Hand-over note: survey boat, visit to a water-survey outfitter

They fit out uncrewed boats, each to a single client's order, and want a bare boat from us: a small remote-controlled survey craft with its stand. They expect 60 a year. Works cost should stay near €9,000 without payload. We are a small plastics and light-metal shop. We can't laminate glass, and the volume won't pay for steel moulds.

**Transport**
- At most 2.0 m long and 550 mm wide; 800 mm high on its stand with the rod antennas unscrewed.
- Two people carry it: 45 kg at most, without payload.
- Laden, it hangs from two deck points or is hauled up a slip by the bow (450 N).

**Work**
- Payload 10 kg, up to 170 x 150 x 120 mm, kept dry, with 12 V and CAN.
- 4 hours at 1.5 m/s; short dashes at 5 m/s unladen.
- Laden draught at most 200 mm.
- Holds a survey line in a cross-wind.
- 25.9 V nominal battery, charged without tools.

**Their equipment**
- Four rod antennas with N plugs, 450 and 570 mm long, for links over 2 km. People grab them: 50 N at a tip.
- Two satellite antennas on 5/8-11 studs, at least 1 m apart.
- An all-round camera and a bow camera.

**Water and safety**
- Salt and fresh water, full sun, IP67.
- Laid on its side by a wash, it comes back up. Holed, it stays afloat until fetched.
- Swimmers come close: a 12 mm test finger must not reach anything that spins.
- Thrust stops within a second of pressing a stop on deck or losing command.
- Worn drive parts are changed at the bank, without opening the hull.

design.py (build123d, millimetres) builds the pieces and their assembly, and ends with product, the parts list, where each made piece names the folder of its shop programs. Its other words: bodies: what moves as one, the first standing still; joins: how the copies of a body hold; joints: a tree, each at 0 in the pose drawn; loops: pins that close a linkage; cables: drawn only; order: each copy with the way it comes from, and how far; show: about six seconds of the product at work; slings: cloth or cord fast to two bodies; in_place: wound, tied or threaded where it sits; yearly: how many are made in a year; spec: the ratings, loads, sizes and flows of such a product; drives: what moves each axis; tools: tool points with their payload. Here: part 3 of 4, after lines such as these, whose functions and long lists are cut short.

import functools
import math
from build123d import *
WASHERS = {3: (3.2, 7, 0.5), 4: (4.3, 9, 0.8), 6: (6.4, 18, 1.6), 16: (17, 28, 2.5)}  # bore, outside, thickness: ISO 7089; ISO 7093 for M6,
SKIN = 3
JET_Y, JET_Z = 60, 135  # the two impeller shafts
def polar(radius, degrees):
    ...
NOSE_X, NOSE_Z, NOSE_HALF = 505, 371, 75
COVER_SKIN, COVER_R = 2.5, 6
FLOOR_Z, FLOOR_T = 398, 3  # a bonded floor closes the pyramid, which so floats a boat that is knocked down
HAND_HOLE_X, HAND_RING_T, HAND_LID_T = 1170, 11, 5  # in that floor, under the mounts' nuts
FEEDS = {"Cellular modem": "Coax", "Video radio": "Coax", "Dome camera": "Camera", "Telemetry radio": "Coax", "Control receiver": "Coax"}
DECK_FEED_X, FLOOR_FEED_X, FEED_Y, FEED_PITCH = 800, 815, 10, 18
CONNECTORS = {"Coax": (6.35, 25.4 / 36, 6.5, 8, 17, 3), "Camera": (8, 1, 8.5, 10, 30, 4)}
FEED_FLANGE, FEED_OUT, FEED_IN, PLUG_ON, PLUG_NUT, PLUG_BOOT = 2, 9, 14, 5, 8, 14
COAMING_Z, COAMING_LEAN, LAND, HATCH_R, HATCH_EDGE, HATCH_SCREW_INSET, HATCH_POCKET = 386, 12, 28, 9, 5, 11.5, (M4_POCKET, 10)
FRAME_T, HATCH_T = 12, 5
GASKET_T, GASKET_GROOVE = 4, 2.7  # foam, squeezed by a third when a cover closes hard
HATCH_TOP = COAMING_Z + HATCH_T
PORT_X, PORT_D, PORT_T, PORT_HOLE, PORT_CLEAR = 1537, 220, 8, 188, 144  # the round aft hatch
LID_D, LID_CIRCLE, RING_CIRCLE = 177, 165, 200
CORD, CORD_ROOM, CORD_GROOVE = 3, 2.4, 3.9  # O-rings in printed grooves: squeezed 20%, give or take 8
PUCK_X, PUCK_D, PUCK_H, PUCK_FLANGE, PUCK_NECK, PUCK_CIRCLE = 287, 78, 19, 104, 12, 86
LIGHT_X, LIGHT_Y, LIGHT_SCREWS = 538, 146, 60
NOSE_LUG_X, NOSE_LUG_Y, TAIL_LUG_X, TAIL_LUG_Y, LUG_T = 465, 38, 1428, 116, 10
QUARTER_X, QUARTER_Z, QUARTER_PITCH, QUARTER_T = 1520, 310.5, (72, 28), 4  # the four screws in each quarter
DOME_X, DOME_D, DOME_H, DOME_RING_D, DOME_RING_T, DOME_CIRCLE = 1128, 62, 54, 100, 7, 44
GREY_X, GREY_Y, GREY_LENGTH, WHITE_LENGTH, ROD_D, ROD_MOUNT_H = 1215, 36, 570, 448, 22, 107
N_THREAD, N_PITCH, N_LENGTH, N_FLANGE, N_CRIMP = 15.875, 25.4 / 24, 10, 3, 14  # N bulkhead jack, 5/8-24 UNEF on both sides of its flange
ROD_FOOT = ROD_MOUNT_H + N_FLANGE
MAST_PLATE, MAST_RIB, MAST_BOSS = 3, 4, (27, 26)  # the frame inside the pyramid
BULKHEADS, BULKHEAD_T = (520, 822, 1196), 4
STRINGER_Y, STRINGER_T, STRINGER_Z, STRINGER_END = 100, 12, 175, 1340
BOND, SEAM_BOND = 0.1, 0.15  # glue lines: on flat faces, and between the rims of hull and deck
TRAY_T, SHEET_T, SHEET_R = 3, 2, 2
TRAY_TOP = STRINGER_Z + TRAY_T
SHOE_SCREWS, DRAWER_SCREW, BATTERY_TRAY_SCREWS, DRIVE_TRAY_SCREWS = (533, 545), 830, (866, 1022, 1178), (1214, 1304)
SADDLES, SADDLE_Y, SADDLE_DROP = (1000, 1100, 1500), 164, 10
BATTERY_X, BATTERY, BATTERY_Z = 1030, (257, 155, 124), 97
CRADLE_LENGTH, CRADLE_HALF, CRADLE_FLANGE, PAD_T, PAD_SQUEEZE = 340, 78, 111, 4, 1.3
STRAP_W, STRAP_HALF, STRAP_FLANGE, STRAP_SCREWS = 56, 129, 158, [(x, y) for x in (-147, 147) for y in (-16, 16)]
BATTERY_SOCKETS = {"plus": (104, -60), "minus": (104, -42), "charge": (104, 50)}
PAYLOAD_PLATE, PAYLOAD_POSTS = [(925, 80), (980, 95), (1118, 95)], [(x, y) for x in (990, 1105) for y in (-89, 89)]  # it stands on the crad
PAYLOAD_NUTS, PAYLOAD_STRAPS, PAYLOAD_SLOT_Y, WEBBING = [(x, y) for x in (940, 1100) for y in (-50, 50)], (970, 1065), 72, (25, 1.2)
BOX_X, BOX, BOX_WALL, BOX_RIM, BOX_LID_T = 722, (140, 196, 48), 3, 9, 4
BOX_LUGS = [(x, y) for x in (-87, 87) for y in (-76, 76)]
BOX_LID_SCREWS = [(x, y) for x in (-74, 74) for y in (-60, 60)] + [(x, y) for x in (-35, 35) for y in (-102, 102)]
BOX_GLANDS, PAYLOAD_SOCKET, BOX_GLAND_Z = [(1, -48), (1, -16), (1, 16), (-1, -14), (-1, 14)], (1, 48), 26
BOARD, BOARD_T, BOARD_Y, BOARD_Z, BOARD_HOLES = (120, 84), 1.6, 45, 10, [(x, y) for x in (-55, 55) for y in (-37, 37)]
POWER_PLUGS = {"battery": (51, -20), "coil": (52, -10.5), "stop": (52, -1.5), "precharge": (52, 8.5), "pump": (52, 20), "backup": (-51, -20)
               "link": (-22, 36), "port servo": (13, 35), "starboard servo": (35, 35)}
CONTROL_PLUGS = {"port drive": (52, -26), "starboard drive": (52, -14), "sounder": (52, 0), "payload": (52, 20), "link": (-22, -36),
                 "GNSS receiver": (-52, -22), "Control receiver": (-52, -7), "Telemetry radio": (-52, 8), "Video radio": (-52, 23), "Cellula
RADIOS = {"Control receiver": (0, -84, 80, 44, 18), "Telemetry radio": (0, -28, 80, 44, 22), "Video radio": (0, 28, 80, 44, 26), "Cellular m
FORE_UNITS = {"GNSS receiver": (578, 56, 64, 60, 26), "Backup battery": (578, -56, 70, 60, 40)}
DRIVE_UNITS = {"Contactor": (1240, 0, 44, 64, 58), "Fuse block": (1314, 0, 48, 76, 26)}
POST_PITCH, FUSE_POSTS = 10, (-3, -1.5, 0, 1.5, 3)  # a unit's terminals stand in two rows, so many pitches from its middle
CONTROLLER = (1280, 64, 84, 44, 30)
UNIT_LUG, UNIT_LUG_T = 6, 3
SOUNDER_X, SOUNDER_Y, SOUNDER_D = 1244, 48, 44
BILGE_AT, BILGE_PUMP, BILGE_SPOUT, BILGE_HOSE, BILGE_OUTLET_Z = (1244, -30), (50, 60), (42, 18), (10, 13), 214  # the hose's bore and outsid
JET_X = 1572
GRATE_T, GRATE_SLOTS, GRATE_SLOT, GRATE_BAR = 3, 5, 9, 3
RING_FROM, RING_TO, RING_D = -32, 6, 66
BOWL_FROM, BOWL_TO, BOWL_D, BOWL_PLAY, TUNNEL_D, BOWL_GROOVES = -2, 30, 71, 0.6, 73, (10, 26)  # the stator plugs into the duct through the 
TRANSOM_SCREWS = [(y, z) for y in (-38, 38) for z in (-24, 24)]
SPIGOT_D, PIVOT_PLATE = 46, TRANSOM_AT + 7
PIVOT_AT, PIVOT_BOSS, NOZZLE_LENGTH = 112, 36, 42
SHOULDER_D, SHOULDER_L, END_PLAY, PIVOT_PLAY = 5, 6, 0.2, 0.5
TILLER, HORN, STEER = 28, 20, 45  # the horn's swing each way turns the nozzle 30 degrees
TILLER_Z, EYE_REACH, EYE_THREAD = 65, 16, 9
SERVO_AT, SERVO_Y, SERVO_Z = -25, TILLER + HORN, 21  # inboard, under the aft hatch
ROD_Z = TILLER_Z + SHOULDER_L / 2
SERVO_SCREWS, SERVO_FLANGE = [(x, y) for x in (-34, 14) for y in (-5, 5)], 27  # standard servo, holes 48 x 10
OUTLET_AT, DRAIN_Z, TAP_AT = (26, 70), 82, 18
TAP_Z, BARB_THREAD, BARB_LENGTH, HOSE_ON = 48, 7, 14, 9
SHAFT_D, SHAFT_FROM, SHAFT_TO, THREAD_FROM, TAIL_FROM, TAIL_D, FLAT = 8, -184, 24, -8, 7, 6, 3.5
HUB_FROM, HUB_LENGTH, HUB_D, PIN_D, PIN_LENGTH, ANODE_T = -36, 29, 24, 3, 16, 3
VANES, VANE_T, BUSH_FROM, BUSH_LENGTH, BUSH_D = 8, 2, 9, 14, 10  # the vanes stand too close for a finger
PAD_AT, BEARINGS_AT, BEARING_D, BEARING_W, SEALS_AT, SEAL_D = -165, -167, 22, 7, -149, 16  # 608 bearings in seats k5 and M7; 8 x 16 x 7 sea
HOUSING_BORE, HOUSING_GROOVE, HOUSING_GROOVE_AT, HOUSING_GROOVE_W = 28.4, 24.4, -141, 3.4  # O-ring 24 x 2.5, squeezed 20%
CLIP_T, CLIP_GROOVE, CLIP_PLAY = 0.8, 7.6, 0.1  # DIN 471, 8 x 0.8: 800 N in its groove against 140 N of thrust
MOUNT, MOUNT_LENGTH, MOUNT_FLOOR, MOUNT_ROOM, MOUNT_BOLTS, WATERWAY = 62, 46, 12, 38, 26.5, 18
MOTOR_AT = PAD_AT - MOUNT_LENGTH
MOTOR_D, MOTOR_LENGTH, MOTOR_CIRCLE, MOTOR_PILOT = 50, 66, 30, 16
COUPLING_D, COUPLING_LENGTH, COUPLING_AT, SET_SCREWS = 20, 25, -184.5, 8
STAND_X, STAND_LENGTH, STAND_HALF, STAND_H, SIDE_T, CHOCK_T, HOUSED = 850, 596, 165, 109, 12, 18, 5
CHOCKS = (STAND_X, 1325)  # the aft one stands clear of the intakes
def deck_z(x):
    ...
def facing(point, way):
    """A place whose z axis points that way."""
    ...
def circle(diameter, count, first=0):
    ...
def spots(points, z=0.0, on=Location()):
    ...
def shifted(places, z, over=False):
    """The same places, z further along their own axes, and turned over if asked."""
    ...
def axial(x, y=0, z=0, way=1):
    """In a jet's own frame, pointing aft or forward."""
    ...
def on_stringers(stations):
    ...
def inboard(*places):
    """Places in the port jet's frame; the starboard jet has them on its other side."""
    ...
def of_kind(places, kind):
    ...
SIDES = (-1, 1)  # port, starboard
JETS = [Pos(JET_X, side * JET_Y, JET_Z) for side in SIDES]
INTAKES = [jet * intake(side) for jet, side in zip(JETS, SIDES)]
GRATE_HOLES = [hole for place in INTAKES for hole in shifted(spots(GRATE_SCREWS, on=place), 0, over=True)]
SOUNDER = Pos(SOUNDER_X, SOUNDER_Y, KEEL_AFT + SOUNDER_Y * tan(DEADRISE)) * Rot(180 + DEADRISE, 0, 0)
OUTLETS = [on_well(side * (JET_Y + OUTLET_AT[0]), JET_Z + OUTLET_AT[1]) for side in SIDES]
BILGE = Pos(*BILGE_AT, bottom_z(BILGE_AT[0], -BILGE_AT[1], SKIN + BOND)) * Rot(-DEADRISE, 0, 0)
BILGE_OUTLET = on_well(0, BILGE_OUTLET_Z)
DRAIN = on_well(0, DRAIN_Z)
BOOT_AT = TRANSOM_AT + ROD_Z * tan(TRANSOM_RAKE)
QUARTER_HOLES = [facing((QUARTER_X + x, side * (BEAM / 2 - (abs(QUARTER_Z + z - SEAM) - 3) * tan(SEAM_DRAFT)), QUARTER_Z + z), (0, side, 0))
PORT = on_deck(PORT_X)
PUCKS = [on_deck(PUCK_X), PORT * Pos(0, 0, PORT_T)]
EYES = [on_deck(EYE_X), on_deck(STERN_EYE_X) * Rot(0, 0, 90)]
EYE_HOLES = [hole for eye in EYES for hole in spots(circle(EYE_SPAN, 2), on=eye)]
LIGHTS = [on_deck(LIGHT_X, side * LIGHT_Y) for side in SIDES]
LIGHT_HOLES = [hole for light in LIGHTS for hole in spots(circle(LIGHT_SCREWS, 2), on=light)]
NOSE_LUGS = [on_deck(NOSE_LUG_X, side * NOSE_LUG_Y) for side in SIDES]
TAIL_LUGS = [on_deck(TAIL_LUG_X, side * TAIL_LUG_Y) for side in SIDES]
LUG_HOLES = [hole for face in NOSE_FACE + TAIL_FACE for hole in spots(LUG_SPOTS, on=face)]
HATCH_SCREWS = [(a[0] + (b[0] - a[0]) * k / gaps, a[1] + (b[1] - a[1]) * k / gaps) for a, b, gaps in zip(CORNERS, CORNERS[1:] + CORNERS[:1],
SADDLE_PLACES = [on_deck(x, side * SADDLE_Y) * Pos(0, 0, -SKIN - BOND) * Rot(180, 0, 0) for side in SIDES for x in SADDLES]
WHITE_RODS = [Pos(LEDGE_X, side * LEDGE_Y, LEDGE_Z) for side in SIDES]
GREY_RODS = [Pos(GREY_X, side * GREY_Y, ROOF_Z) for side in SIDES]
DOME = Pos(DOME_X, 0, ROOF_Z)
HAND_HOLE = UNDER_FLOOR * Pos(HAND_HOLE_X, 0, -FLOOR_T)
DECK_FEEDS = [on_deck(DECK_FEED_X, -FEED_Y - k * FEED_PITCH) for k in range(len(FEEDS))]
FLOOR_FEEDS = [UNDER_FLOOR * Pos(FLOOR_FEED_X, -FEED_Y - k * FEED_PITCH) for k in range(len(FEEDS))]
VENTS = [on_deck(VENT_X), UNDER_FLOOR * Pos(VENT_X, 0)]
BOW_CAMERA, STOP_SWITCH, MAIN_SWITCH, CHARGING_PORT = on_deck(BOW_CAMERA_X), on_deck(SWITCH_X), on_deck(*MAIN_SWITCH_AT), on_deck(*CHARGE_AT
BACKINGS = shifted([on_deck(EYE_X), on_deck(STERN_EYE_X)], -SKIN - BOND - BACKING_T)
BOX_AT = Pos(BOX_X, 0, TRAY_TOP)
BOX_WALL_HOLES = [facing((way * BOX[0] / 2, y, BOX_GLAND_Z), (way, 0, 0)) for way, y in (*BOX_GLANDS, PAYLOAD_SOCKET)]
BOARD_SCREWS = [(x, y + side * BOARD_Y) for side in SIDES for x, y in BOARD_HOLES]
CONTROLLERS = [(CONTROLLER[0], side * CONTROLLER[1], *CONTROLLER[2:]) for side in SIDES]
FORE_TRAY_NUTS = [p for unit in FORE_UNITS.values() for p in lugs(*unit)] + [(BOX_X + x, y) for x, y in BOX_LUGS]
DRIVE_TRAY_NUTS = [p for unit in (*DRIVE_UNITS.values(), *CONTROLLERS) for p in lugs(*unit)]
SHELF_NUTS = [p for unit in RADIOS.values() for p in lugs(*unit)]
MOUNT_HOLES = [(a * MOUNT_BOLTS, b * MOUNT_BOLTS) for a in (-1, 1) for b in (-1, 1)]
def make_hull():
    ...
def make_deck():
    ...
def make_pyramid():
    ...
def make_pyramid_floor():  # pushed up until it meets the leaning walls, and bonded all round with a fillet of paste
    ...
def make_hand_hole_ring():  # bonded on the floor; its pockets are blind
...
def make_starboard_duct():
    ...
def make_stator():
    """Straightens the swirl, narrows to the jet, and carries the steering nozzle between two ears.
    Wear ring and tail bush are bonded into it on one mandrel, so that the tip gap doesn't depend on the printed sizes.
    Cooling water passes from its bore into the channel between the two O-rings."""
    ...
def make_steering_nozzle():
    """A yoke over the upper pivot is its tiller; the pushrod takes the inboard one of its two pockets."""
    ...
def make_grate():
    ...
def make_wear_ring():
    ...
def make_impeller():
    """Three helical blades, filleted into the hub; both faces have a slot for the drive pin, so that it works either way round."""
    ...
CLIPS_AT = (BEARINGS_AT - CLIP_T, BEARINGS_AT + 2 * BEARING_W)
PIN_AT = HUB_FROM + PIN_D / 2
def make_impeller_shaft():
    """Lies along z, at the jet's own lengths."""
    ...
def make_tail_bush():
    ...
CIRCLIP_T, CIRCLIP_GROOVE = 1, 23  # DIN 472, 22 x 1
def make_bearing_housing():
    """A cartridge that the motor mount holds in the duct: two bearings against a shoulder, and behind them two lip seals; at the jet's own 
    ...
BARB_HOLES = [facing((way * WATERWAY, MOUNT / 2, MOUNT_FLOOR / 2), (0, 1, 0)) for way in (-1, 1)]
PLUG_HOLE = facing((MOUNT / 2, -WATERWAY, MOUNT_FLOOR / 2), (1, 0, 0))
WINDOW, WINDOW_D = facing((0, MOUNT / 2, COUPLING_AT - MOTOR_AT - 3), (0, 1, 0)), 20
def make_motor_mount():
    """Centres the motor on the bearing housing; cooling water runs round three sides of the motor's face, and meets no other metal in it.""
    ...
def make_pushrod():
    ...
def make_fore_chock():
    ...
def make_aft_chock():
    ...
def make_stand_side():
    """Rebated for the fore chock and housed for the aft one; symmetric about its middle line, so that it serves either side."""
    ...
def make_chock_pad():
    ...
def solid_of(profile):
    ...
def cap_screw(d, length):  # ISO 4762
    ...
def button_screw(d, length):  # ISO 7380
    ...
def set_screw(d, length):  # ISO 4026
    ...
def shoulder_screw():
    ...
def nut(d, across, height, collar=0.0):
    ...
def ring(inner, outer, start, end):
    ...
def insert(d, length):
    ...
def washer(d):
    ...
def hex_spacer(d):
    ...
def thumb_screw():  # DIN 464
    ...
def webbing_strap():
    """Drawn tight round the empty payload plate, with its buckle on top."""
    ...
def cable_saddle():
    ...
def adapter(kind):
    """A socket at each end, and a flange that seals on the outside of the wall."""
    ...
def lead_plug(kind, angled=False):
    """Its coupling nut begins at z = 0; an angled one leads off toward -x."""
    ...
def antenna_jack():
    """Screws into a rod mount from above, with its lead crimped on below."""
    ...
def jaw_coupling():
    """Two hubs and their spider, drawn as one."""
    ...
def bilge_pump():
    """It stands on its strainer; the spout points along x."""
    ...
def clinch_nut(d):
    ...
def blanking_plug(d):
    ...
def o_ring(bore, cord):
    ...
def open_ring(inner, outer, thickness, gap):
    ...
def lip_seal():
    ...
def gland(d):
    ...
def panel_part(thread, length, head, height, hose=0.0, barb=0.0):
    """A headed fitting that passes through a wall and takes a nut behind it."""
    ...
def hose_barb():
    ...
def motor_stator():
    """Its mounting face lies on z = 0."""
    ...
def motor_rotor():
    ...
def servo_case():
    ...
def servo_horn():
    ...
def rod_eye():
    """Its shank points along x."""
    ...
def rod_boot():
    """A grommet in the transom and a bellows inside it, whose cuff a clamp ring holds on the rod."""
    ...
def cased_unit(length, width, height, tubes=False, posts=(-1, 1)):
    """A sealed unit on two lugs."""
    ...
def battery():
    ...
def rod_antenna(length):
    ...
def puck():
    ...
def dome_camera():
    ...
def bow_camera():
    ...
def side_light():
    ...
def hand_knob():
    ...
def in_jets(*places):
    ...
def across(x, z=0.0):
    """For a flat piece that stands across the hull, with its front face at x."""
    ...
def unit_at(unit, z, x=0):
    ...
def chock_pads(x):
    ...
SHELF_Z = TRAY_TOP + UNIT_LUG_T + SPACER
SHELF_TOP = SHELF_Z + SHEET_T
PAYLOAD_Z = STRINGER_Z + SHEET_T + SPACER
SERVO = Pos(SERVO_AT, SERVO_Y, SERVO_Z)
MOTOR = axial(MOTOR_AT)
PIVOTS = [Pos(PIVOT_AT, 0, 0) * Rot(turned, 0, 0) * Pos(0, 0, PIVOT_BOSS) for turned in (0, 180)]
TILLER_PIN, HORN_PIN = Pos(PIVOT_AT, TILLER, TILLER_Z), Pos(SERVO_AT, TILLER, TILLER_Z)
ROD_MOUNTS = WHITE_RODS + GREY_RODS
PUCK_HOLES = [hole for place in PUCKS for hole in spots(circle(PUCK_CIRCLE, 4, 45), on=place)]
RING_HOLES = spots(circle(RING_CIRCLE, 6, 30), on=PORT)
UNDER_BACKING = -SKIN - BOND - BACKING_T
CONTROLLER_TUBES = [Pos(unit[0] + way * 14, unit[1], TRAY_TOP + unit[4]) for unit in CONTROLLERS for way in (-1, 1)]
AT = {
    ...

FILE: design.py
    "Tray screw": spots(on_stringers(DRIVE_TRAY_SCREWS), TRAY_TOP) + spots(on_stringers(BATTERY_TRAY_SCREWS), STRINGER_Z + SHEET_T),
    "Shoe screw": spots(on_stringers(SHOE_SCREWS), STRINGER_Z + SHOE_T),
    "Drawer washer": spots(on_stringers([DRAWER_SCREW]), TRAY_TOP),
    "Strap screw": spots(STRAP_SCREWS, SHEET_T, Pos(BATTERY_X, 0, BATTERY_Z)),
    "Tray nut": shifted(spots(FORE_TRAY_NUTS + DRIVE_TRAY_NUTS, STRINGER_Z), 0, over=True),
    "Shelf nut": shifted(spots(SHELF_NUTS, SHELF_Z, Pos(BOX_X, 0, 0)), 0, over=True),
    "Cradle nut": shifted(spots(STRAP_SCREWS, 0, Pos(BATTERY_X, 0, BATTERY_Z)), -SHEET_T, over=True) + shifted(spots(PAYLOAD_POSTS, STRINGER_Z), 0, over=True),
    "Payload post": spots(PAYLOAD_POSTS, STRINGER_Z + SHEET_T),
    "Payload screw": spots(PAYLOAD_POSTS, PAYLOAD_Z + TRAY_T),
    "Payload nut": shifted(spots(PAYLOAD_NUTS, PAYLOAD_Z), 0, over=True),
    "Unit screw": spots(FORE_TRAY_NUTS[:-len(BOX_LUGS)] + DRIVE_TRAY_NUTS, TRAY_TOP + UNIT_LUG_T),
    "Shelf spacer": spots(BOX_LUGS, UNIT_LUG_T, BOX_AT),
    "Shelf screw": spots(BOX_LUGS, SHELF_TOP, Pos(BOX_X, 0, 0)),
    "Radio screw": spots(SHELF_NUTS, SHELF_TOP + UNIT_LUG_T, Pos(BOX_X, 0, 0)),
    "Box insert": spots(BOARD_SCREWS, BOARD_Z, BOX_AT) + spots(BOX_LID_SCREWS, BOX[2], BOX_AT),
    "Board screw": spots(BOARD_SCREWS, BOARD_Z + BOARD_T, BOX_AT),
    "Box lid washer": spots(BOX_LID_SCREWS, BOX[2] + BOX_LID_T, BOX_AT),
    "Box gland": [BOX_AT * place for place in BOX_WALL_HOLES[:-1]],
    "Box gland nut": shifted([BOX_AT * place for place in BOX_WALL_HOLES], -BOX_WALL, over=True),
    "Cable saddle": SADDLE_PLACES,
    "Quarter screw": QUARTER_HOLES,
    "Sounder nut": shifted([SOUNDER], -SKIN, over=True),
    "Drain nut": shifted([DRAIN], -SKIN, over=True),
    "Outlet nut": shifted(OUTLETS, -SKIN, over=True),
    "Bilge outlet nut": shifted([BILGE_OUTLET], -SKIN, over=True),
    "Grate screw": shifted(GRATE_HOLES, GRATE_T),
    "Grate insert": shifted(GRATE_HOLES, -SKIN - BOND),
    "Mount insert": in_jets(*(axial(PAD_AT, y, z, -1) for y, z in MOUNT_HOLES)),
    "Mount screw": in_jets(*(axial(MOTOR_AT, y, z, -1) for y, z in MOUNT_HOLES)),
    "Motor screw": in_jets(*spots(circle(MOTOR_CIRCLE, 4, 45), MOUNT_FLOOR, MOTOR)),
    "Set screw": in_jets(*(Pos(COUPLING_AT + way * SET_SCREWS, 0, FLAT + 6) for way in (1, -1))),
    "Tap insert": in_jets(COOLING_TAP),
    "Hose barb": in_jets(*(MOTOR * place for place in BARB_HOLES), COOLING_TAP),
    "Window plug": in_jets(MOTOR * WINDOW),
    "Waterway plug": in_jets(MOTOR * PLUG_HOLE),
    "Transom insert": in_jets(*(axial(INSERT_AT, y, z) for y, z in TRANSOM_SCREWS)),
    "Transom washer": in_jets(*(axial(PIVOT_PLATE, y, z) for y, z in TRANSOM_SCREWS)),
    "Servo insert": inboard(*spots(SERVO_SCREWS, SERVO_FLANGE, SERVO)),
    "Servo screw": inboard(*spots(SERVO_SCREWS, SERVO_FLANGE + 2.5, SERVO)),
    "Nozzle insert": inboard(*PIVOTS, TILLER_PIN),
    "Pivot screw": in_jets(*shifted(PIVOTS, SHOULDER_L)),
    "Link screw": inboard(*shifted([TILLER_PIN, HORN_PIN], SHOULDER_L)),
    "Hatch insert": spots(HATCH_SCREWS, COAMING_Z - SKIN - BOND),
    "Hatch washer": spots(HATCH_SCREWS, HATCH_TOP),
    "Membrane vent": VENTS,
    "Vent nut": shifted(VENTS, -SKIN, over=True),
    "Hand hole insert": spots(circle(LID_CIRCLE, 6), on=HAND_HOLE),
    "Hand hole screw": spots(circle(LID_CIRCLE, 6), HAND_LID_T, HAND_HOLE),
    "Charging port nut": shifted([CHARGING_PORT], -SKIN, over=True),
    "Deck pad": shifted(NOSE_LUGS + TAIL_LUGS, -SKIN - BOND),
    "Pad insert": shifted(NOSE_LUGS + TAIL_LUGS, -SKIN - BOND),
    "Nose washer": shifted(NOSE_LUGS, LUG_T),
    "Hand knob": shifted(TAIL_LUGS, LUG_T),
    "Lug insert": shifted(LUG_HOLES, 0, over=True),
    "Lug washer": shifted(LUG_HOLES, -COVER_SKIN, over=True),
    "Eye nut": EYE_HOLES,
    "Eye washer": shifted(EYE_HOLES, UNDER_BACKING, over=True),
    "Bow camera nut": shifted([BOW_CAMERA], UNDER_BACKING, over=True),
    "Switch nut": shifted([STOP_SWITCH], UNDER_BACKING, over=True) + shifted([MAIN_SWITCH], -SKIN, over=True),
    "Deck boss": shifted(LIGHT_HOLES, -SKIN - BOND),
    "Light screw": shifted(LIGHT_HOLES, 4),
    "Fore puck screw": shifted(PUCK_HOLES[:4], 3),
    "Aft puck screw": shifted(PUCK_HOLES[4:], 3),
    "Ring screw": shifted(RING_HOLES, PORT_T),
    "Deck washer": shifted(PUCK_HOLES[:4] + RING_HOLES, -SKIN, over=True),
    "Lid nut": shifted(PUCK_HOLES[4:], -PORT_T, over=True),
    "Lid insert": spots(circle(LID_CIRCLE, 6), on=PORT),
    "Lid screw": spots(circle(LID_CIRCLE, 6), PORT_T, PORT),
    "Rod washer": shifted(ROD_MOUNTS, -MAST_DROP - MAST_BOSS[1], over=True),
    "Dome washer": shifted(spots(circle(DOME_CIRCLE, 3), on=DOME), -MAST_DROP - MAST_PLATE, over=True),
}
for kind in CONNECTORS:  # those in the deck come first
    walls = of_kind(DECK_FEEDS + FLOOR_FEEDS, kind)
    AT |= {f"{kind} adapter": walls, f"{kind} adapter nut": shifted(walls, -SKIN, over=True), f"{kind} plug": shifted(walls, PLUG_ON - FEED_IN, over=True), f"{kind} jumper plug": shifted(walls, FEED_OUT - PLUG_ON)}
# what bears on each washer, and its thread
ON_WASHERS = {"Drawer screw": ("Drawer washer", 4), "Box lid screw": ("Box lid washer", 3), "Transom screw": ("Transom washer", 4), "Hatch screw": ("Hatch washer", 4), "Nose screw": ("Nose washer", 6),
              "Lug screw": ("Lug washer", 3), "Eye lock nut": ("Eye washer", 6), "Deck nut": ("Deck washer", 4), "Dome screw": ("Dome washer", 4), "Rod nut": ("Rod washer", 16)}
AT |= {name: shifted(AT[under], WASHERS[d][2]) for name, (under, d) in ON_WASHERS.items()}
# The mouth of each spigot that takes a cooling hose, jet by jet: the mount's two, the tap, the controller's two, the outlet
SPIGOTS = [[*shifted(AT["Hose barb"][3 * k:3 * k + 3], BARB_LENGTH), *shifted(CONTROLLER_TUBES[2 * k:2 * k + 2], 10), *shifted([OUTLETS[k]], -19, over=True)] for k in range(2)]
AT["Hose clip"] = shifted(SPIGOTS[0] + SPIGOTS[1], 1 - HOSE_ON)
BILGE_SPIGOTS = [BILGE * axial(BILGE_SPOUT[0], 0, BILGE_SPOUT[1]), *shifted([BILGE_OUTLET], -26, over=True)]
AT["Bilge hose clip"] = shifted(BILGE_SPIGOTS, -12)


def each(shape, places):
    return [place * shape for place in places]


if __name__ == "__main__":
    assembly = Compound(children=[
        Location() * make_hull(),  # Hull-1
        Location() * make_deck(),  # Deck-1
        Location() * make_pyramid(),  # Pyramid-1
        Pos(0, 0, FLOOR_Z) * make_pyramid_floor(),  # Pyramid floor-1
        HAND_HOLE * make_hand_hole_ring(),  # Hand hole ring-1
        *each(insert(4, 8), AT["Hand hole insert"]),  # Hand hole insert
        HAND_HOLE * make_hand_hole_lid(),  # Hand hole lid-1
        *each(button_screw(4, 12), AT["Hand hole screw"]),  # Hand hole screw
        across(BULKHEADS[0]) * make_fore_bulkhead(),  # Fore bulkhead-1
        across(BULKHEADS[1]) * make_mid_bulkhead(),  # Mid bulkhead-1

        across(BULKHEADS[1]) * make_mid_floor(),  # Mid floor-1
        across(BULKHEADS[2]) * make_aft_bulkhead(),  # Aft bulkhead-1
        *each(make_stringer(), [Pos(0, side * STRINGER_Y + STRINGER_T / 2, 0) * Rot(90, 0, 0) for side in SIDES]),  # Stringer
        Location() * make_port_fore_inwale(),  # Port fore inwale-1
        Location() * make_port_mid_inwale(),  # Port mid inwale-1
        Location() * make_port_aft_inwale(),  # Port aft inwale-1
        Location() * make_starboard_fore_inwale(),  # Starboard fore inwale-1
        Location() * make_starboard_mid_inwale(),  # Starboard mid inwale-1
        Location() * make_starboard_aft_inwale(),  # Starboard aft inwale-1
        *each(make_quarter_plate(), [facing((QUARTER_X, side * QUARTER_PLATE_Y, QUARTER_Z), (0, -side, 0)) for side in SIDES]),  # Quarter plate
        *each(button_screw(4, 16), AT["Quarter screw"]),  # Quarter screw
        across(BULKHEADS[0] - BOND - FLOATS["bow"][1] / 2) * make_bow_float(),  # Bow float-1
        *each(make_mid_float(), [across(BULKHEADS[1] + BULKHEAD_T + BOND + FLOATS["mid"][1] / 2) * Rot(0, turned, 0) for turned in (180, 0)]),  # Mid float
        *each(make_aft_float(), [across(BULKHEADS[2] + BULKHEAD_T + BOND + FLOATS["aft"][1] / 2) * Rot(0, turned, 0) for turned in (180, 0)]),  # Aft float
        SOUNDER * panel_part(SOUNDER_D, 45, 62, 3),  # Echo sounder-1
        *each(nut(SOUNDER_D, 54, 9), AT["Sounder nut"]),  # Sounder nut
        DRAIN * panel_part(12, 12, 20, 7),  # Drain plug-1
        *each(nut(12, 18, 6), AT["Drain nut"]),  # Drain nut
        *each(panel_part(8, 9, 13, 2, 4, 10), OUTLETS),  # Cooling outlet
        *each(nut(8, 13, 4), AT["Outlet nut"]),  # Outlet nut
        BILGE * bilge_pump(),  # Bilge pump-1
        BILGE_OUTLET * panel_part(16, 12, 24, 3, BILGE_HOSE[0], 14),  # Bilge outlet-1
        *each(nut(16, 22, 5), AT["Bilge outlet nut"]),  # Bilge outlet nut
        *each(ring(BILGE_HOSE[1], BILGE_HOSE[1] + 1.6, 0, 7), AT["Bilge hose clip"]),  # Bilge hose clip

        JETS[0] * make_port_duct(),  # Port duct-1
        JETS[1] * make_starboard_duct(),  # Starboard duct-1
        *each(make_grate(), shifted(INTAKES, -GRATE_T)),  # Grate
        *each(make_wear_ring(), in_jets(axial(RING_FROM))),  # Wear ring
        *each(make_stator(), JETS),  # Stator
        *each(make_tail_bush(), in_jets(axial(BUSH_FROM))),  # Tail bush
        *each(o_ring(RING_D, CORD), in_jets(*(axial(x) for x in BOWL_GROOVES))),  # Stator O-ring
        *each(make_impeller(), in_jets(axial(HUB_FROM))),  # Impeller
        *each(make_impeller_shaft(), in_jets(axial(0))),  # Impeller shaft
        *each(solid_of([(0, 0), (1.2, 0), (1.5, 0.3), (1.5, PIN_LENGTH - 0.3), (1.2, PIN_LENGTH), (0, PIN_LENGTH)]), in_jets(facing((PIN_AT, -PIN_LENGTH / 2, 0), (0, 1, 0)))),  # Drive pin
        *each(ring(SHAFT_D + 0.4, HUB_D, 0, ANODE_T), in_jets(axial(HUB_FROM + HUB_LENGTH))),  # Anode
        *each(nut(8, 13, 6.8, 2.4), in_jets(axial(HUB_FROM + HUB_LENGTH + ANODE_T))),  # Impeller nut
        *each(make_bearing_housing(), in_jets(axial(0))),  # Bearing housing
        *each(o_ring(24, 2.5), in_jets(axial(HOUSING_GROOVE_AT))),  # Housing O-ring
        *each(lip_seal(), in_jets(axial(SEALS_AT + BEARING_W), axial(SEALS_AT))),  # Lip seal
        *each(ring(12.6, BEARING_D, 0, BEARING_W), in_jets(axial(BEARINGS_AT + BEARING_W), axial(BEARINGS_AT))),  # Bearing outer ring
        *each(ring(SHAFT_D, 12.5, 0, BEARING_W), in_jets(axial(BEARINGS_AT + BEARING_W), axial(BEARINGS_AT))),  # Bearing inner ring
        *each(open_ring(CLIP_GROOVE, 10.6, CLIP_T, 1.5), in_jets(*(axial(x) for x in CLIPS_AT[::-1]))),  # Shaft clip
        *each(open_ring(18.6, CIRCLIP_GROOVE, CIRCLIP_T, 5), in_jets(axial(BEARINGS_AT - CIRCLIP_T))),  # Bearing circlip
        *each(jaw_coupling(), in_jets(axial(COUPLING_AT))),  # Coupling
        *each(set_screw(4, 6), AT["Set screw"]),  # Set screw
        *each(make_motor_mount(), in_jets(MOTOR)),  # Motor mount
        *each(motor_stator(), in_jets(MOTOR)),  # Motor stator
        *each(motor_rotor(), in_jets(MOTOR)),  # Motor rotor
        *each(hose_barb(), AT["Hose barb"]),  # Hose barb
        *each(insert(6, 8), AT["Tap insert"]),  # Tap insert
        *each(ring(6, 7.4, 0, 4), AT["Hose clip"]),  # Hose clip
        *each(button_screw(6, 6), AT["Waterway plug"]),  # Waterway plug
        *each(blanking_plug(WINDOW_D), AT["Window plug"]),  # Window plug
        *each(cap_screw(4, 20), AT["Motor screw"]),  # Motor screw
        *each(cap_screw(4, 55), AT["Mount screw"]),  # Mount screw
        *each(insert(4, 8), AT["Mount insert"]),  # Mount insert
        *each(button_screw(4, 14), AT["Grate screw"]),  # Grate screw
        *each(insert(4, 8), AT["Grate insert"]),  # Grate insert
        *each(washer(4), AT["Transom washer"]),  # Transom washer
        *each(cap_screw(4, 20), AT["Transom screw"]),  # Transom screw
        *each(insert(4, 8), AT["Transom insert"]),  # Transom insert

        *each(make_steering_nozzle(), in_jets(Pos(PIVOT_AT, 0, 0))),  # Steering nozzle
        *each(insert(4, 6), AT["Nozzle insert"]),  # Nozzle insert
        *each(shoulder_screw(), AT["Pivot screw"]),  # Pivot screw
        *each(shoulder_screw(), AT["Link screw"]),  # Link screw
        *each(make_pushrod(), inboard(axial(SERVO_AT + EYE_REACH - EYE_THREAD, TILLER, ROD_Z))),  # Pushrod
        *each(rod_eye(), inboard(Pos(PIVOT_AT, TILLER, ROD_Z) * Rot(0, 0, 180), Pos(SERVO_AT, TILLER, ROD_Z))),  # Rod eye
        *each(nut(4, 7, 2.2), inboard(axial(SERVO_AT + EYE_REACH, TILLER, ROD_Z))),  # Rod lock nut
        *each(rod_boot(), inboard(axial(BOOT_AT, TILLER, ROD_Z))),  # Rod boot
        *each(servo_case(), inboard(SERVO)),  # Servo case
        *each(servo_horn(), [place * Rot(0, 0, turned) for place, turned in zip(inboard(SERVO), (180, 0))]),  # Servo horn
        *each(cap_screw(3, 10), AT["Servo screw"]),  # Servo screw
        *each(insert(3, 6), AT["Servo insert"]),  # Servo insert

        *each(insert(4, 8), AT["Stringer insert"]),  # Stringer insert
        Pos(0, 0, STRINGER_Z) * make_fore_tray(),  # Fore tray-1
        *each(make_tray_shoe(), [Pos(0, side * STRINGER_Y, STRINGER_Z) for side in SIDES]),  # Tray shoe
        *each(cap_screw(4, 16), AT["Shoe screw"]),  # Shoe screw
        *each(washer(4), AT["Drawer washer"]),  # Drawer washer
        *each(thumb_screw(), AT["Drawer screw"]),  # Drawer screw
        Pos(0, 0, STRINGER_Z) * make_drive_tray(),  # Drive tray-1
        Pos(CRADLE_X, 0, STRINGER_Z + SHEET_T) * Rot(180, 0, 0) * make_battery_cradle(),  # Battery cradle-1
        *each(cap_screw(4, 10), AT["Tray screw"]),  # Tray screw
        Pos(BATTERY_X, 0, BATTERY_Z) * battery(),  # Battery-1
        Pos(BATTERY_X, 0, BATTERY_Z) * Rot(0, 0, 90) * make_battery_strap(),  # Battery strap-1
        Pos(BATTERY_X, 0, BATTERY_Z + BATTERY[2] - PAD_SQUEEZE) * make_battery_pad(),  # Battery pad-1
        *each(cap_screw(5, 8), AT["Strap screw"]),  # Strap screw
        *each(clinch_nut(5), AT["Cradle nut"]),  # Cradle nut
        *each(hex_spacer(5), AT["Payload post"]),  # Payload post
        Pos(0, 0, PAYLOAD_Z) * make_payload_plate(),  # Payload plate-1
        *each(clinch_nut(5), AT["Payload nut"]),  # Payload nut
        *each(cap_screw(5, 10), AT["Payload screw"]),  # Payload screw
        *each(webbing_strap(), [Pos(x, 0, PAYLOAD_Z) for x in PAYLOAD_STRAPS]),  # Payload strap
        *each(clinch_nut(4), AT["Tray nut"]),  # Tray nut
        *each(clinch_nut(4), AT["Shelf nut"]),  # Shelf nut
        *each(cased_unit(*CONTROLLER[2:], True), [unit_at(unit, TRAY_TOP) for unit in CONTROLLERS]),  # Speed controller
        unit_at(DRIVE_UNITS["Contactor"], TRAY_TOP) * cased_unit(*DRIVE_UNITS["Contactor"][2:]),  # Contactor-1
        unit_at(DRIVE_UNITS["Fuse block"], TRAY_TOP) * cased_unit(*DRIVE_UNITS["Fuse block"][2:], posts=FUSE_POSTS),  # Fuse block-1
        unit_at(FORE_UNITS["GNSS receiver"], TRAY_TOP) * cased_unit(*FORE_UNITS["GNSS receiver"][2:]),  # GNSS receiver-1
        unit_at(FORE_UNITS["Backup battery"], TRAY_TOP) * cased_unit(*FORE_UNITS["Backup battery"][2:]),  # Backup battery-1
        *each(cap_screw(4, 10), AT["Unit screw"]),  # Unit screw
        BOX_AT * make_control_box(),  # Control box-1
        *each(insert(3, 6), AT["Box insert"]),  # Box insert
        *each(gland(16), AT["Box gland"]),  # Box gland
        BOX_AT * BOX_WALL_HOLES[-1] * panel_part(16, 8, 22, 14),  # Payload socket-1
        *each(nut(16, 22, 3), AT["Box gland nut"]),  # Box gland nut
        BOX_AT * Pos(0, -BOARD_Y, BOARD_Z) * make_power_board(),  # Power board-1
        BOX_AT * Pos(0, BOARD_Y, BOARD_Z) * make_control_board(),  # Control board-1
        *each(cap_screw(3, 8), AT["Board screw"]),  # Board screw
        BOX_AT * Pos(0, 0, BOX[2] - GASKET_GROOVE) * make_box_gasket(),  # Box gasket-1
        BOX_AT * Pos(0, 0, BOX[2]) * make_box_lid(),  # Box lid-1
        *each(washer(3), AT["Box lid washer"]),  # Box lid washer
        *each(cap_screw(3, 12), AT["Box lid screw"]),  # Box lid screw
        *each(hex_spacer(4), AT["Shelf spacer"]),  # Shelf spacer
        Pos(BOX_X, 0, SHELF_Z) * make_radio_shelf(),  # Radio shelf-1
        *each(cap_screw(4, 8), AT["Shelf screw"]),  # Shelf screw
        unit_at(RADIOS["Control receiver"], SHELF_TOP, BOX_X) * cased_unit(*RADIOS["Control receiver"][2:]),  # Control receiver-1
        unit_at(RADIOS["Telemetry radio"], SHELF_TOP, BOX_X) * cased_unit(*RADIOS["Telemetry radio"][2:]),  # Telemetry radio-1
        unit_at(RADIOS["Video radio"], SHELF_TOP, BOX_X) * cased_unit(*RADIOS["Video radio"][2:]),  # Video radio-1
        unit_at(RADIOS["Cellular modem"], SHELF_TOP, BOX_X) * cased_unit(*RADIOS["Cellular modem"][2:]),  # Cellular modem-1
        *each(cap_screw(4, 8), AT["Radio screw"]),  # Radio screw
        *each(cable_saddle(), AT["Cable saddle"]),  # Cable saddle

        Pos(0, 0, COAMING_Z - SKIN - BOND - FRAME_T) * make_hatch_frame(),  # Hatch frame-1
        *each(insert(4, 8), AT["Hatch insert"]),  # Hatch insert
        Pos(0, 0, COAMING_Z + GASKET_GROOVE - GASKET_T) * make_hatch_gasket(),  # Hatch gasket-1
        Pos(0, 0, HATCH_TOP) * Rot(180, 0, 0) * make_hatch_cover(),  # Hatch cover-1
        *each(washer(4), AT["Hatch washer"]),  # Hatch washer
        *each(cap_screw(4, 16), AT["Hatch screw"]),  # Hatch screw
        *each(panel_part(12, 10, 17, 7), AT["Membrane vent"]),  # Membrane vent
        *each(nut(12, 17, 3), AT["Vent nut"]),  # Vent nut
        *each(adapter("Coax"), AT["Coax adapter"]),  # Coax adapter
        *each(nut(CONNECTORS["Coax"][0], CONNECTORS["Coax"][3], 2.5), AT["Coax adapter nut"]),  # Coax adapter nut
        *each(lead_plug("Coax"), AT["Coax plug"]),  # Coax plug
        *each(lead_plug("Coax", True), AT["Coax jumper plug"]),  # Coax jumper plug
        *each(adapter("Camera"), AT["Camera adapter"]),  # Camera adapter
        *each(nut(CONNECTORS["Camera"][0], CONNECTORS["Camera"][3], 2.5), AT["Camera adapter nut"]),  # Camera adapter nut
        *each(lead_plug("Camera"), AT["Camera plug"]),  # Camera plug
        *each(lead_plug("Camera", True), AT["Camera jumper plug"]),  # Camera jumper plug
        CHARGING_PORT * panel_part(16, 20, 24, 14),  # Charging port-1
        *each(nut(16, 22, 5), AT["Charging port nut"]),  # Charging port nut
        MAIN_SWITCH * panel_part(19, 32, 22, 4),  # Main switch-1
        PORT * make_aft_hatch_ring(),  # Aft hatch ring-1
        *each(button_screw(4, 20), AT["Ring screw"]),  # Ring screw
        *each(insert(4, 8), AT["Lid insert"]),  # Lid insert
        *each(o_ring(PORT_CLEAR + 5, CORD), shifted([PORT, HAND_HOLE], -CORD_ROOM / 2)),  # Lid O-ring
        PORT * make_aft_hatch_lid(),  # Aft hatch lid-1
        *each(button_screw(4, 16), AT["Lid screw"]),  # Lid screw
        *each(make_puck_base(), PUCKS),  # Puck base
        *each(puck(), shifted(PUCKS, PUCK_NECK)),  # GNSS antenna
        *each(button_screw(4, 14), AT["Fore puck screw"]),  # Fore puck screw
        *each(button_screw(4, 20), AT["Aft puck screw"]),  # Aft puck screw
        *each(nut(4, 7, 3.2, 1.8), AT["Lid nut"]),  # Lid nut
        *each(side_light(), LIGHTS),  # Side light
        *each(button_screw(4, 14), AT["Light screw"]),  # Light screw
        *each(washer(4), AT["Deck washer"]),  # Deck washer
        *each(nut(4, 7, 3.2, 1.8), AT["Deck nut"]),  # Deck nut
        BACKINGS[0] * make_bow_backing(),  # Bow backing-1
        BACKINGS[1] * make_stern_backing(),  # Stern backing-1
        *each(make_deck_eye(), EYES),  # Deck eye
        *each(nut(6, 10, 3.2), AT["Eye nut"]),  # Eye nut
        *each(washer(6), AT["Eye washer"]),  # Eye washer
        *each(nut(6, 10, 5.2, 1.8), AT["Eye lock nut"]),  # Eye lock nut
        BOW_CAMERA * bow_camera(),  # Bow camera-1
        *each(nut(12, 18, 6), AT["Bow camera nut"]),  # Bow camera nut
        STOP_SWITCH * panel_part(19, 32, 22, 4),  # Stop switch-1
        *each(nut(19, 22, 3), AT["Switch nut"]),  # Switch nut
        *each(make_deck_boss(), AT["Deck boss"]),  # Deck boss
        *each(make_deck_pad(), AT["Deck pad"]),  # Deck pad
        *each(insert(6, 12), AT["Pad insert"]),  # Pad insert

        *each(make_nose_lug(), NOSE_LUGS),  # Nose lug
        *each(make_tail_lug(), TAIL_LUGS),  # Tail lug
        *each(insert(3, 6), AT["Lug insert"]),  # Lug insert
        *each(washer(3), AT["Lug washer"]),  # Lug washer
        *each(button_screw(3, 8), AT["Lug screw"]),  # Lug screw
        *each(washer(6), AT["Nose washer"]),  # Nose washer
        *each(button_screw(6, 25), AT["Nose screw"]),  # Nose screw
        *each(hand_knob(), AT["Hand knob"]),  # Hand knob
        Location() * make_mast_frame(),  # Mast frame-1
        DOME * make_dome_ring(),  # Dome ring-1
        DOME * Pos(0, 0, DOME_RING_T) * dome_camera(),  # Dome camera-1
        *each(washer(4), AT["Dome washer"]),  # Dome washer
        *each(cap_screw(4, 20), AT["Dome screw"]),  # Dome screw
        *each(make_rod_mount(), ROD_MOUNTS),  # Rod mount
        *each(washer(16), AT["Rod washer"]),  # Rod washer
        *each(nut(16, 24, 8), AT["Rod nut"]),  # Rod nut
        *each(antenna_jack(), shifted(ROD_MOUNTS, ROD_MOUNT_H)),  # Antenna jack
        *each(rod_antenna(WHITE_LENGTH), shifted(WHITE_RODS, ROD_FOOT)),  # White rod antenna
        *each(rod_antenna(GREY_LENGTH), shifted(GREY_RODS, ROD_FOOT)),  # Grey rod antenna

        across(CHOCKS[0]) * make_fore_chock(),  # Fore chock-1
        across(CHOCKS[1]) * make_aft_chock(),  # Aft chock-1
        *each(make_stand_side(), [Pos(STAND_X, side * STAND_HALF, STAND_H / 2) * Rot(side * 90, 0, 0) for side in SIDES]),  # Stand side
        *each(make_chock_pad(), [place for x in CHOCKS for place in chock_pads(x)]),  # Chock pad
    ])


# ================================================================ the product
YELLOW, BLACK, STEEL, ALU = "#f4b806 paint", "black plastic", "stainless steel", "aluminium"
BRASS = {"finish": "brass", "material": "brass C360"}


def made(material, finish, *names, **more):
    return {name: {"folder": name.lower().replace(" ", "_"), "material": material, "finish": finish, **more} for name in names}


def standard(size, *names, finish=STEEL, material="stainless steel 316", **more):
    return {name: {"bought": size, "finish": finish, "material": material, **more} for name in names}


def bought(name, what, finish, grams, material="PC", *threads, **more):
    return {name: {"bought": what, "finish": finish, "material": material, "grams": grams, **({"threads": list(threads)} if threads else {}), **more}}


def thread(male, d, pitch, start, end, x=0, y=0):
    return {"male": male, "d": d, "pitch": pitch, "from": [x, y, start], "to": [x, y, end]}


def every(name, count=None):
    return [f"{name}-{k + 1}" for k in range(count or len(AT[name]))]


def of_jet(k, name, each=None):
    """The copies that belong to jet k: 0 is port, 1 starboard."""
    each = each or (len(AT[name]) // 2 if name in AT else 1)
    return [f"{name}-{k * each + i + 1}" for i in range(each)]


def join(how, host, *copies):
    return [[copy, host, how] for copy in copies]


def way_of(place):
    return [round(v, 6) for v in Plane(place).z_dir]


def put(copies, way=(0, 0, 1), travel=60, **more):
    return {"put": [copies] if isinstance(copies, str) else list(copies), "from": list(way), "travel": travel, **more}


def fit(name, copies=None, travel=25, sign=1):
    """Steps that bring these copies in along their own axes."""
    ways = {}
    for copy in copies or every(name):
        ways.setdefault(tuple(sign * v for v in way_of(AT[name][int(copy.rpartition("-")[2]) - 1])), []).append(copy)
    return [put(some, way, travel) for way, some in ways.items()]


def group(name, first, *steps):
    return {"group": name, "steps": [{"put": [first]}, *steps]}


AFT, FORE, UP, DOWN = (1, 0, 0), (-1, 0, 0), (0, 0, 1), (0, 0, -1)
NAMES, DUCTS = ("port", "starboard"), ("Port duct-1", "Starboard duct-1")


def jet_steps(k):
    """One waterjet: the duct with its drive is bedded in the hull; impeller and stator then go in through the transom, as they do in service."""
    name, n = NAMES[k], k + 1
    mine = lambda piece, **more: fit(piece, of_jet(k, piece), **more)
    clips, outer, inner, seals, eyes, rings = (of_jet(k, piece, 2) for piece in ("Shaft clip", "Bearing outer ring", "Bearing inner ring", "Lip seal", "Rod eye", "Stator O-ring"))
    set_screws, links, barbs = of_jet(k, "Set screw"), of_jet(k, "Link screw"), of_jet(k, "Hose barb")
    below = [-v for v in way_of(INTAKES[k])]
    return [
        group(f"{name} shaft", f"Impeller shaft-{n}", put(clips[0], FORE, 35), put([outer[0], inner[0]], FORE, 30), put([outer[1], inner[1]], FORE, 25), put(clips[1], FORE, 20)),
        # the shaft passes the lips in a fitting sleeve, which covers its thread and cross hole
        group(f"{name} cartridge", f"Bearing housing-{n}", put(f"Housing O-ring-{n}", AFT, 12), put(seals[0], FORE, 40), put(seals[1], FORE, 35), put(f"@{name} shaft", FORE, 200), put(f"Bearing circlip-{n}", FORE, 25),
              put(f"Drive pin-{n}", (0, 1, 0), 20), put(f"Coupling-{n}", FORE, 20), put(set_screws[0], UP, 12)),
        group(f"{name} motor", f"Motor mount-{n}", *mine("Waterway plug"), *fit("Hose barb", barbs[:2]), put([f"Motor stator-{n}", f"Motor rotor-{n}"], FORE, 35), *mine("Motor screw", travel=60)),
        group(f"{name} jet", DUCTS[k], *mine("Grate insert"), *mine("Transom insert"), *mine("Mount insert"), *mine("Servo insert"), *mine("Tap insert"), *fit("Hose barb", barbs[2:]), put(f"@{name} cartridge", FORE, 240),
              put(f"@{name} motor", FORE, 45), *mine("Mount screw", travel=70), put(set_screws[1], UP, 30), *mine("Window plug"),
              put([f"Servo case-{n}", f"Servo horn-{n}"], UP, 40), *mine("Servo screw")),
        {"put": [f"@{name} jet"], "path": [[-8, 0, 0], [0, 0, 300]]},
        put(f"Grate-{n}", below, 20), *mine("Grate screw"), put(f"Cooling outlet-{n}", way_of(DRAIN), 140), *mine("Outlet nut"),
        put(f"Rod boot-{n}", FORE, 10), put(f"Impeller-{n}", AFT, 220), put(f"Anode-{n}", AFT, 190), put(f"Impeller nut-{n}", AFT, 190),
        group(f"{name} nozzle", f"Steering nozzle-{n}", *mine("Nozzle insert")),
        group(f"{name} pushrod", f"Pushrod-{n}", put(eyes[0], AFT, 12)),
        group(f"{name} stator", f"Stator-{n}", put(rings[1], FORE, 35), put(rings[0], FORE, 20), put(f"Tail bush-{n}", FORE, 30), put(f"Wear ring-{n}", FORE, 15),
              put(f"@{name} nozzle", AFT, 40), *mine("Pivot screw"), put(f"@{name} pushrod", UP, 15), put(links[0], UP, 20)),
        put(f"@{name} stator", AFT, 260), *mine("Transom washer"), *mine("Transom screw"), put(f"Rod lock nut-{n}", FORE, 11.5), put(eyes[1], FORE, 12), put(links[1], UP, 20),
    ]


def jet_joins(k):
    n = k + 1
    return [
        *join("glue", "Hull-1", DUCTS[k], f"Rod boot-{n}"), *join("glue", f"Stator-{n}", f"Wear ring-{n}", f"Tail bush-{n}"),
        *join("press", DUCTS[k], *(copy for piece in ("Grate insert", "Transom insert", "Mount insert", "Servo insert", "Tap insert") for copy in of_jet(k, piece))),
        *join("press", f"Steering nozzle-{n}", *of_jet(k, "Nozzle insert")),
        *join("press", f"Bearing housing-{n}", *of_jet(k, "Lip seal", 2), *of_jet(k, "Bearing outer ring", 2)), *join("snap", f"Bearing housing-{n}", f"Bearing circlip-{n}"),
        *join("press", f"Motor mount-{n}", f"Window plug-{n}"),
        *join("press", f"Impeller shaft-{n}", f"Drive pin-{n}", *of_jet(k, "Bearing inner ring", 2)), *join("snap", f"Impeller shaft-{n}", *of_jet(k, "Shaft clip", 2)),
    ]


def jet_bodies(k):
    name, n, links = NAMES[k], k + 1, of_jet(k, "Link screw")
    return {
        f"{name} rotor": [*(f"{piece}-{n}" for piece in ("Impeller shaft", "Impeller", "Drive pin", "Anode", "Impeller nut", "Coupling", "Motor rotor")), *of_jet(k, "Set screw"), *of_jet(k, "Bearing inner ring", 2), *of_jet(k, "Shaft clip", 2)],
        f"{name} horn": [f"Servo horn-{n}", links[1]],
        f"{name} rod": [f"Pushrod-{n}", *of_jet(k, "Rod eye", 2), f"Rod lock nut-{n}"],
        f"{name} nozzle": [f"Steering nozzle-{n}", *of_jet(k, "Nozzle insert"), *of_jet(k, "Pivot screw"), links[0]],
    }


def in_jet(k, x, inward=0, z=0):
    return [JET_X + x, SIDES[k] * (JET_Y - inward), JET_Z + z]


def jet_joints(k):
    name = NAMES[k]
    return [
        {"name": f"{name} impeller", "type": "hinge", "on": "hull", "moves": f"{name} rotor", "at": in_jet(k, HUB_FROM + HUB_LENGTH / 2), "axis": FORE},
        {"name": f"{name} steering", "type": "hinge", "on": "hull", "moves": f"{name} horn", "at": in_jet(k, SERVO_AT, SERVO_Y, TILLER_Z), "axis": DOWN, "range": [-STEER, STEER]},
        {"name": f"{name} link", "type": "hinge", "on": f"{name} horn", "moves": f"{name} rod", "at": in_jet(k, SERVO_AT, TILLER, ROD_Z), "axis": UP},
        {"name": f"{name} nozzle", "type": "hinge", "on": "hull", "moves": f"{name} nozzle", "at": in_jet(k, PIVOT_AT), "axis": UP},
    ]


RED, DARK, GREY, BLUE = "red rubber", "black rubber", "grey rubber", "#2f6fd0 rubber"
GLAND_Z = TRAY_TOP + BOX_GLAND_Z


def lead(d, finish, *points):
    """A cable or hose through points; one without a heading of its own takes that of its neighbours."""
    spot = [Vector(p[0] if len(p) == 2 else p) for p in points]
    ways = [Vector(p[1]) if len(p) == 2 else (spot[k] - spot[k - 1]).normalized() + (spot[k + 1] - spot[k]).normalized() for k, p in enumerate(points)]
    return {"d": d, "finish": finish, "through": [["hull", [round(v, 1) for v in p], [round(v, 3) for v in way.normalized()]] for p, way in zip(spot, ways)]}


def twin(d, finishes, step, *points):
    """Single cores that run side by side, each a step from the last."""
    moved = lambda p, k: (Vector(p[0]) + Vector(step) * k, p[1]) if len(p) == 2 else tuple(Vector(p) + Vector(step) * k)
    return [lead(d, finish, *(moved(p, k - (len(finishes) - 1) / 2) for p in points)) for k, finish in enumerate(finishes)]


def pair(d, step, points, plus, minus):
    """A red and a black core that run together, and part for two upright terminals."""
    cores = twin(d, (RED, DARK), step, *points, (plus, DOWN))
    cores[1]["through"][-1][1], cores[0]["through"][-1][1] = list(minus), list(plus)
    return cores


def arch(d, finish, start, end, rise):
    """From one upright terminal over to another."""
    return lead(d, finish, (start, UP), ((start[0] + end[0]) / 2, (start[1] + end[1]) / 2, max(start[2], end[2]) + rise), (end, DOWN))


def terminal(unit, fore_aft, side, z=TRAY_TOP, x=0):
    return x + unit[0] + fore_aft * (unit[2] / 2 - 10), unit[1] + side * POST_PITCH, z + unit[4] + 5


def socket(name):
    return BATTERY_X + BATTERY_SOCKETS[name][0], BATTERY_SOCKETS[name][1], BATTERY_Z + BATTERY[2] + 10


def plug(board, name):
    x, y = (POWER_PLUGS, CONTROL_PLUGS)[board][name]
    return BOX_X + x, y + SIDES[board] * BOARD_Y, TRAY_TOP + BOARD_Z + BOARD_T + 3


def plug_loop(board, name, way, y):
    """From a board's plug, round in a loop, to the place at y in the box's fore or aft wall."""
    x0, y0, z0 = plug(board, name)
    turn, middle, half, bight = math.copysign(1, y - y0), (y + y0) / 2, max(abs(y - y0) / 2, 12), min(abs(x0 - BOX_X) - 36, 14)
    loop = [((x0 - way * 14, y0, z0 + 22), (-way, 0, 0)), ((BOX_X + way * bight, middle - turn * half, z0 + 22), (-way, 0, 0)), ((BOX_X + way * (bight - min(half, 18)), middle, z0 + 20), (0, turn, 0)),
            ((BOX_X + way * bight, middle + turn * half, z0 + 16), (way, 0, 0))]
    return [((x0, y0, z0), UP), *loop * ("servo" not in name)]


def out_of_box(board, name, number, core, cores=3):
    """From a board's plug out through one of the box's glands."""
    way, y = BOX_GLANDS[number]
    dy, dz = polar(2.9, 90 + 360 * core / cores)
    return [*plug_loop(board, name, way, y + dy), *(((BOX_X + way * (BOX[0] / 2 + x), y + dy, GLAND_Z + dz), (way, 0, 0)) for x in (-10, 27))]


def leaving(place, z=0.0, way=1):
    """A point on a place's axis, heading along it or against it."""
    return tuple((place * Pos(0, 0, z)).position), tuple(way * v for v in way_of(place))


def in_lane(lane):
    return (0, 0) if lane is None else polar(4, 60 * lane)


def in_saddle(side, number, lane=None):
    dy, dz = in_lane(lane)
    return tuple((SADDLE_PLACES[len(SADDLES) * (side > 0) + number] * Pos(0, dy, SADDLE_DROP + dz)).position), AFT


def under_side_deck(side, lane):
    """From the drawer up to the saddles and on through the aft bulkhead; the first stretch swings aft when the drawer is drawn."""
    dy, dz = in_lane(lane)
    return [(885, side * 90 + dy, 245 + dz), (915, side * 104 + dy, 320 + dz), in_saddle(side, 0, lane), in_saddle(side, 1, lane), ((BULKHEADS[2] + 4, side * 140 + dy, 335 + dz), AFT)]


def drawer_loop(y):
    """A rolling loop over the radios, which pays out a lead to the bow over the drawer's whole stroke."""
    return [((660, y, 294), AFT), ((880, y, 290), AFT), ((894, y, 304), UP), ((880, y, 318), FORE), ((640, y, 324), FORE)]


def hose_end(k, number, way=1):
    """A hose is pushed over its spigot: way is 1 where it starts, and -1 where it ends."""
    return leaving(SPIGOTS[k][number], -HOSE_ON, way)


def main_switch(pole, end):
    return leaving(MAIN_SWITCH * Pos(4 * end, 4 * pole), -32)


def radio(name, fore_aft, side):
    return terminal(RADIOS[name], fore_aft, side, SHELF_TOP, BOX_X)


def mast_leads(k, start, mast, end):
    """One of the pyramid's leads, in three lengths: from its radio, in a loop for the drawer, to the deck; a jumper, long enough to set the pyramid aside; from the floor up to its antenna or camera."""
    kind = [*FEEDS.values()][k]
    *_, across, length, d = CONNECTORS[kind]
    finish, y, tip, apex = GREY if kind == "Camera" else DARK, FEED_Y + k * FEED_PITCH, PLUG_ON - FEED_IN - length, NOSE_X + 52 - 8 * k
    boot = Pos(-PLUG_BOOT, 0, FEED_OUT - PLUG_ON + PLUG_NUT + across / 2)
    under_nose = lambda x, y: (x, y, deck_z(x) + 9)
    lane, side = (start[1] - y) / 2, math.copysign(1, mast.position.Y - y)
    return [
        lead(d, finish, (start, UP), ((start[0] - 30, start[1], 296), FORE), ((606, lane, 284), FORE), ((590, lane, 300), UP), ((606, lane, 316), AFT), ((DECK_FEED_X - 35, -y, 304), AFT), leaving(DECK_FEEDS[k], tip)),
        lead(d, finish, (tuple((DECK_FEEDS[k] * boot).position), FORE), (under_nose(660, -y), FORE), (under_nose(apex + 20, 4 * k - y), FORE), (under_nose(apex, 0), (0, 1, 0)),
             (under_nose(apex + 20, y - 4 * k), AFT), (under_nose(660, y), AFT), (tuple((FLOOR_FEEDS[k] * boot).position), AFT)),
        lead(d, finish, leaving(FLOOR_FEEDS[k], tip, -1), ((FLOOR_FEED_X + 22, 0.95 * y, FLOOR_Z - tip + 14), AFT), ((1040, 0.8 * y, 445), AFT), ((mast.position.X - 25, mast.position.Y - side * 14, 452), (1, side, 0.5)),
             leaving(mast, -ROD_STUD - 6), leaving(mast, end)),
    ]


FUSES, CONTACTOR, RECEIVER = DRIVE_UNITS["Fuse block"], DRIVE_UNITS["Contactor"], FORE_UNITS["GNSS receiver"]


def to_the_keel(side):
    """Over the end of the drive tray, and forward under it between the motors."""
    return [(1310, side * 108, 305), (1400, side * 12, 235), ((1400, side * 10, 175), DOWN), ((1380, side * 10, 158), FORE), ((1285, side * 10, 158), FORE)]

def jet_cables(k):
    name, side, unit = NAMES[k], SIDES[k], CONTROLLERS[k]
    y = side * JET_Y
    x0, y0, z0 = terminal(unit, 1, side)
    signal = terminal(unit, 1, -side)
    hose = lambda start, end, *points: lead(6, BLUE, hose_end(k, start), *points, hose_end(k, end, -1))
    over = lambda number, rise, way=1: leaving(SPIGOTS[k][number], rise, way)
    return [
        arch(6.5, RED, terminal(FUSES, 1, 3 * side), terminal(unit, -1, side), 44),
        arch(6.5, DARK, terminal(FUSES, -1, 0), terminal(unit, -1, -side), 36),
        *(lead(4, finish, ((x0 + dx, y0, z0), UP), ((x0 + 14 + dx, side * 98, 238), (0.4, side, 0)), ((x0 + 32 + dx, side * 122, 190), DOWN), ((JET_X + MOTOR_AT - 7 + dx, y + side * MOTOR_D / 2, JET_Z), (0, -side, 0)))
          for dx, finish in ((-4, RED), (0, "yellow rubber"), (4, DARK))),
        lead(3, GREY, *out_of_box(1, f"{name} drive", 2, k), *under_side_deck(side, 0), (signal[0] - 20, side * 90, 315), (signal, DOWN)),
        *twin(1.6, (DARK, RED, "yellow rubber"), (0.9, 0.9, 0.9), *out_of_box(0, f"{name} servo", 1, k), *under_side_deck(side, 3), (1320, side * 118, 310), (1425, side * 30, 250),
              ((1460, side * 12, 195), DOWN), (in_jet(k, SERVO_AT - 29, SERVO_Y + 4, SERVO_Z + 5), AFT)),
        hose(2, 0, over(2, 8), (in_jet(k, TAP_AT - 35, -8, 92), FORE), ((JET_X - 170, y - WATERWAY, JET_Z + 86), FORE), over(0, 8, -1)),
        hose(1, 4, over(1, 20), ((JET_X + MOTOR_AT - 28, y + WATERWAY / 2, 262), FORE), over(4, 8, -1)),
        hose(3, 5, over(3, 8), ((unit[0] + 40, unit[1] + side * 8, 284), AFT), in_jet(k, -60, -OUTLET_AT[0], 120), over(5, 8, -1)),
        lead(3, DARK, *out_of_box(0, f"{name} light", 3, k), ((600, -14 + side * 4, 245), UP), *drawer_loop(side * 90), ((LIGHT_X + 30, side * (LIGHT_Y - 25), 310), (-1, side, 0)), leaving(LIGHTS[k], -18), leaving(LIGHTS[k])),
    ]


BACKUP = FORE_UNITS["Backup battery"]
TO_RADIOS = [[*out_of_box(1, name, 4, k + 1, 5), ((600 - 4 * k, 8 + 3 * k, 250), UP), ((660, unit[1] - 10, 305), AFT), (radio(name, -1, -1), DOWN)] for k, (name, unit) in enumerate(RADIOS.items())]


def past_radios(lane):
    """From the drawer's nose aft along its starboard edge, and up to the saddles."""
    dy, dz = in_lane(lane)
    return [((660, 102 + dy, 284 + dz), AFT), ((BULKHEADS[1], 102 + dy, 284 + dz), AFT), *under_side_deck(1, lane)[1:]]


JACK_END = ROD_MOUNT_H - N_LENGTH - N_CRIMP
MAST_LEADS = [(radio("Cellular modem", 1, -1), WHITE_RODS[0], JACK_END), (radio("Video radio", 1, 1), GREY_RODS[0], JACK_END), (radio("Video radio", 1, -1), DOME, DOME_RING_T),
              (radio("Telemetry radio", 1, -1), GREY_RODS[1], JACK_END), (radio("Control receiver", 1, 1), WHITE_RODS[1], JACK_END)]
# Rails
#   25.9 V drive rail, 175 A: Battery -> 175 A fuse in Fuse block -> Contactor -> one 80 A fuse for each Speed controller; 42 A each at 8000 rpm, 80 A each at peak torque;
#     silicone wire of 25 mm2, 10 mm2 to each controller and 4 mm2 to each phase
#   25.9 V electronics branch, 10 A fuse ahead of the contactor, and 18 V Backup battery -> one pole of Main switch each -> Power board, each through a fuse and a diode
#   12 V 5 A from Power board: contactor coil, side lights, Bilge pump, sounder, radios, both cameras through the Video radio, and 1 A at Payload socket
#   6 V 5 A from Power board, twice: one converter for each servo, which stalls at 3.5 A; 5 V 5 A: Control board, GNSS receiver, Control receiver
#   Charging port has two pairs of poles, 29.4 V for Battery and 21 V for Backup battery, so that one plug charges both
# Drivers and inputs
#   Motors: three phases each from their Speed controller, which takes a pulse from Control board, holds 8000 rpm at most, and reports speed and current; no brakes, no encoders
#   Servos: pulse from Control board through Power board; sounder, GNSS receiver and radios: one serial port and supply each, on Control board; Payload socket: its CAN bus
#   Bilge pump: starts by its own level sensor, which also warns Control board
#   Stop: 12 V -> Stop switch -> watchdog relay on Power board -> contactor coil, so that either one, or Main switch, cuts both drives
#   Precharge: a second relay behind Stop switch fills the controllers through 47 ohms and a 2 A fuse before the contactor closes; the same lead shows Control board a welded contact
# Plugs (JST), so that no lead fits a header that would harm it
#   Power board: batteries VH 2, servos VH 3, contactor coil XA 2, precharge XA 3, Stop switch XH 2, Bilge pump XH 3, side lights PH 2
#   Control board: 5 V serial ports PH 4, 12 V serial ports XH 4, Payload socket XA 4, speed controllers PH 3; the link between the boards XH 15
# Grey leads and the charging leads have several cores; the thin blue hoses carry cooling water: tap -> motor mount -> speed controller -> outlet
CABLES = [
    arch(10, RED, socket("plus"), terminal(FUSES, -1, -3), 80),
    arch(10, DARK, socket("minus"), terminal(FUSES, -1, 3), 92),
    *(arch(10, RED, terminal(FUSES, 1, 1.5 * side), terminal(CONTACTOR, 1, side), 32) for side in SIDES),
    lead(5, DARK, (socket("charge"), UP), (1185, 100, 295), (1262, 158, 312), leaving(CHARGING_PORT * Pos(0, -3), -20)),
    lead(3, DARK, (terminal(BACKUP, -1, 1), UP), ((570, 20, 272), (0.3, 1, 0)), *past_radios(None), (1265, 164, 322), leaving(CHARGING_PORT * Pos(0, 3), -20)),
    lead(2, RED, (terminal(FUSES, 1, 0), UP), (1352, 30, 290), (1352, 150, 305), main_switch(1, 1)),
    lead(2, RED, *out_of_box(0, "battery", 0, 0, 5), (862, 10, 232), *under_side_deck(1, 1), (1310, 150, 305), main_switch(1, -1)),
    lead(2, DARK, *out_of_box(0, "battery", 0, 1, 5), *under_side_deck(-1, 5), (1300, -20, 335), (terminal(FUSES, -1, 1.5), DOWN)),
    lead(2, RED, (terminal(BACKUP, 1, -1), UP), ((612, 20, 276), (0.3, 1, 0)), *past_radios(4), (1316, 140, 300), main_switch(-1, 1)),
    lead(2, RED, *out_of_box(0, "backup", 3, 2, 4), ((604, -18, 225), UP), ((616, 30, 272), (0.3, 1, 0)), *past_radios(4), (1310, 145, 308), main_switch(-1, -1)),
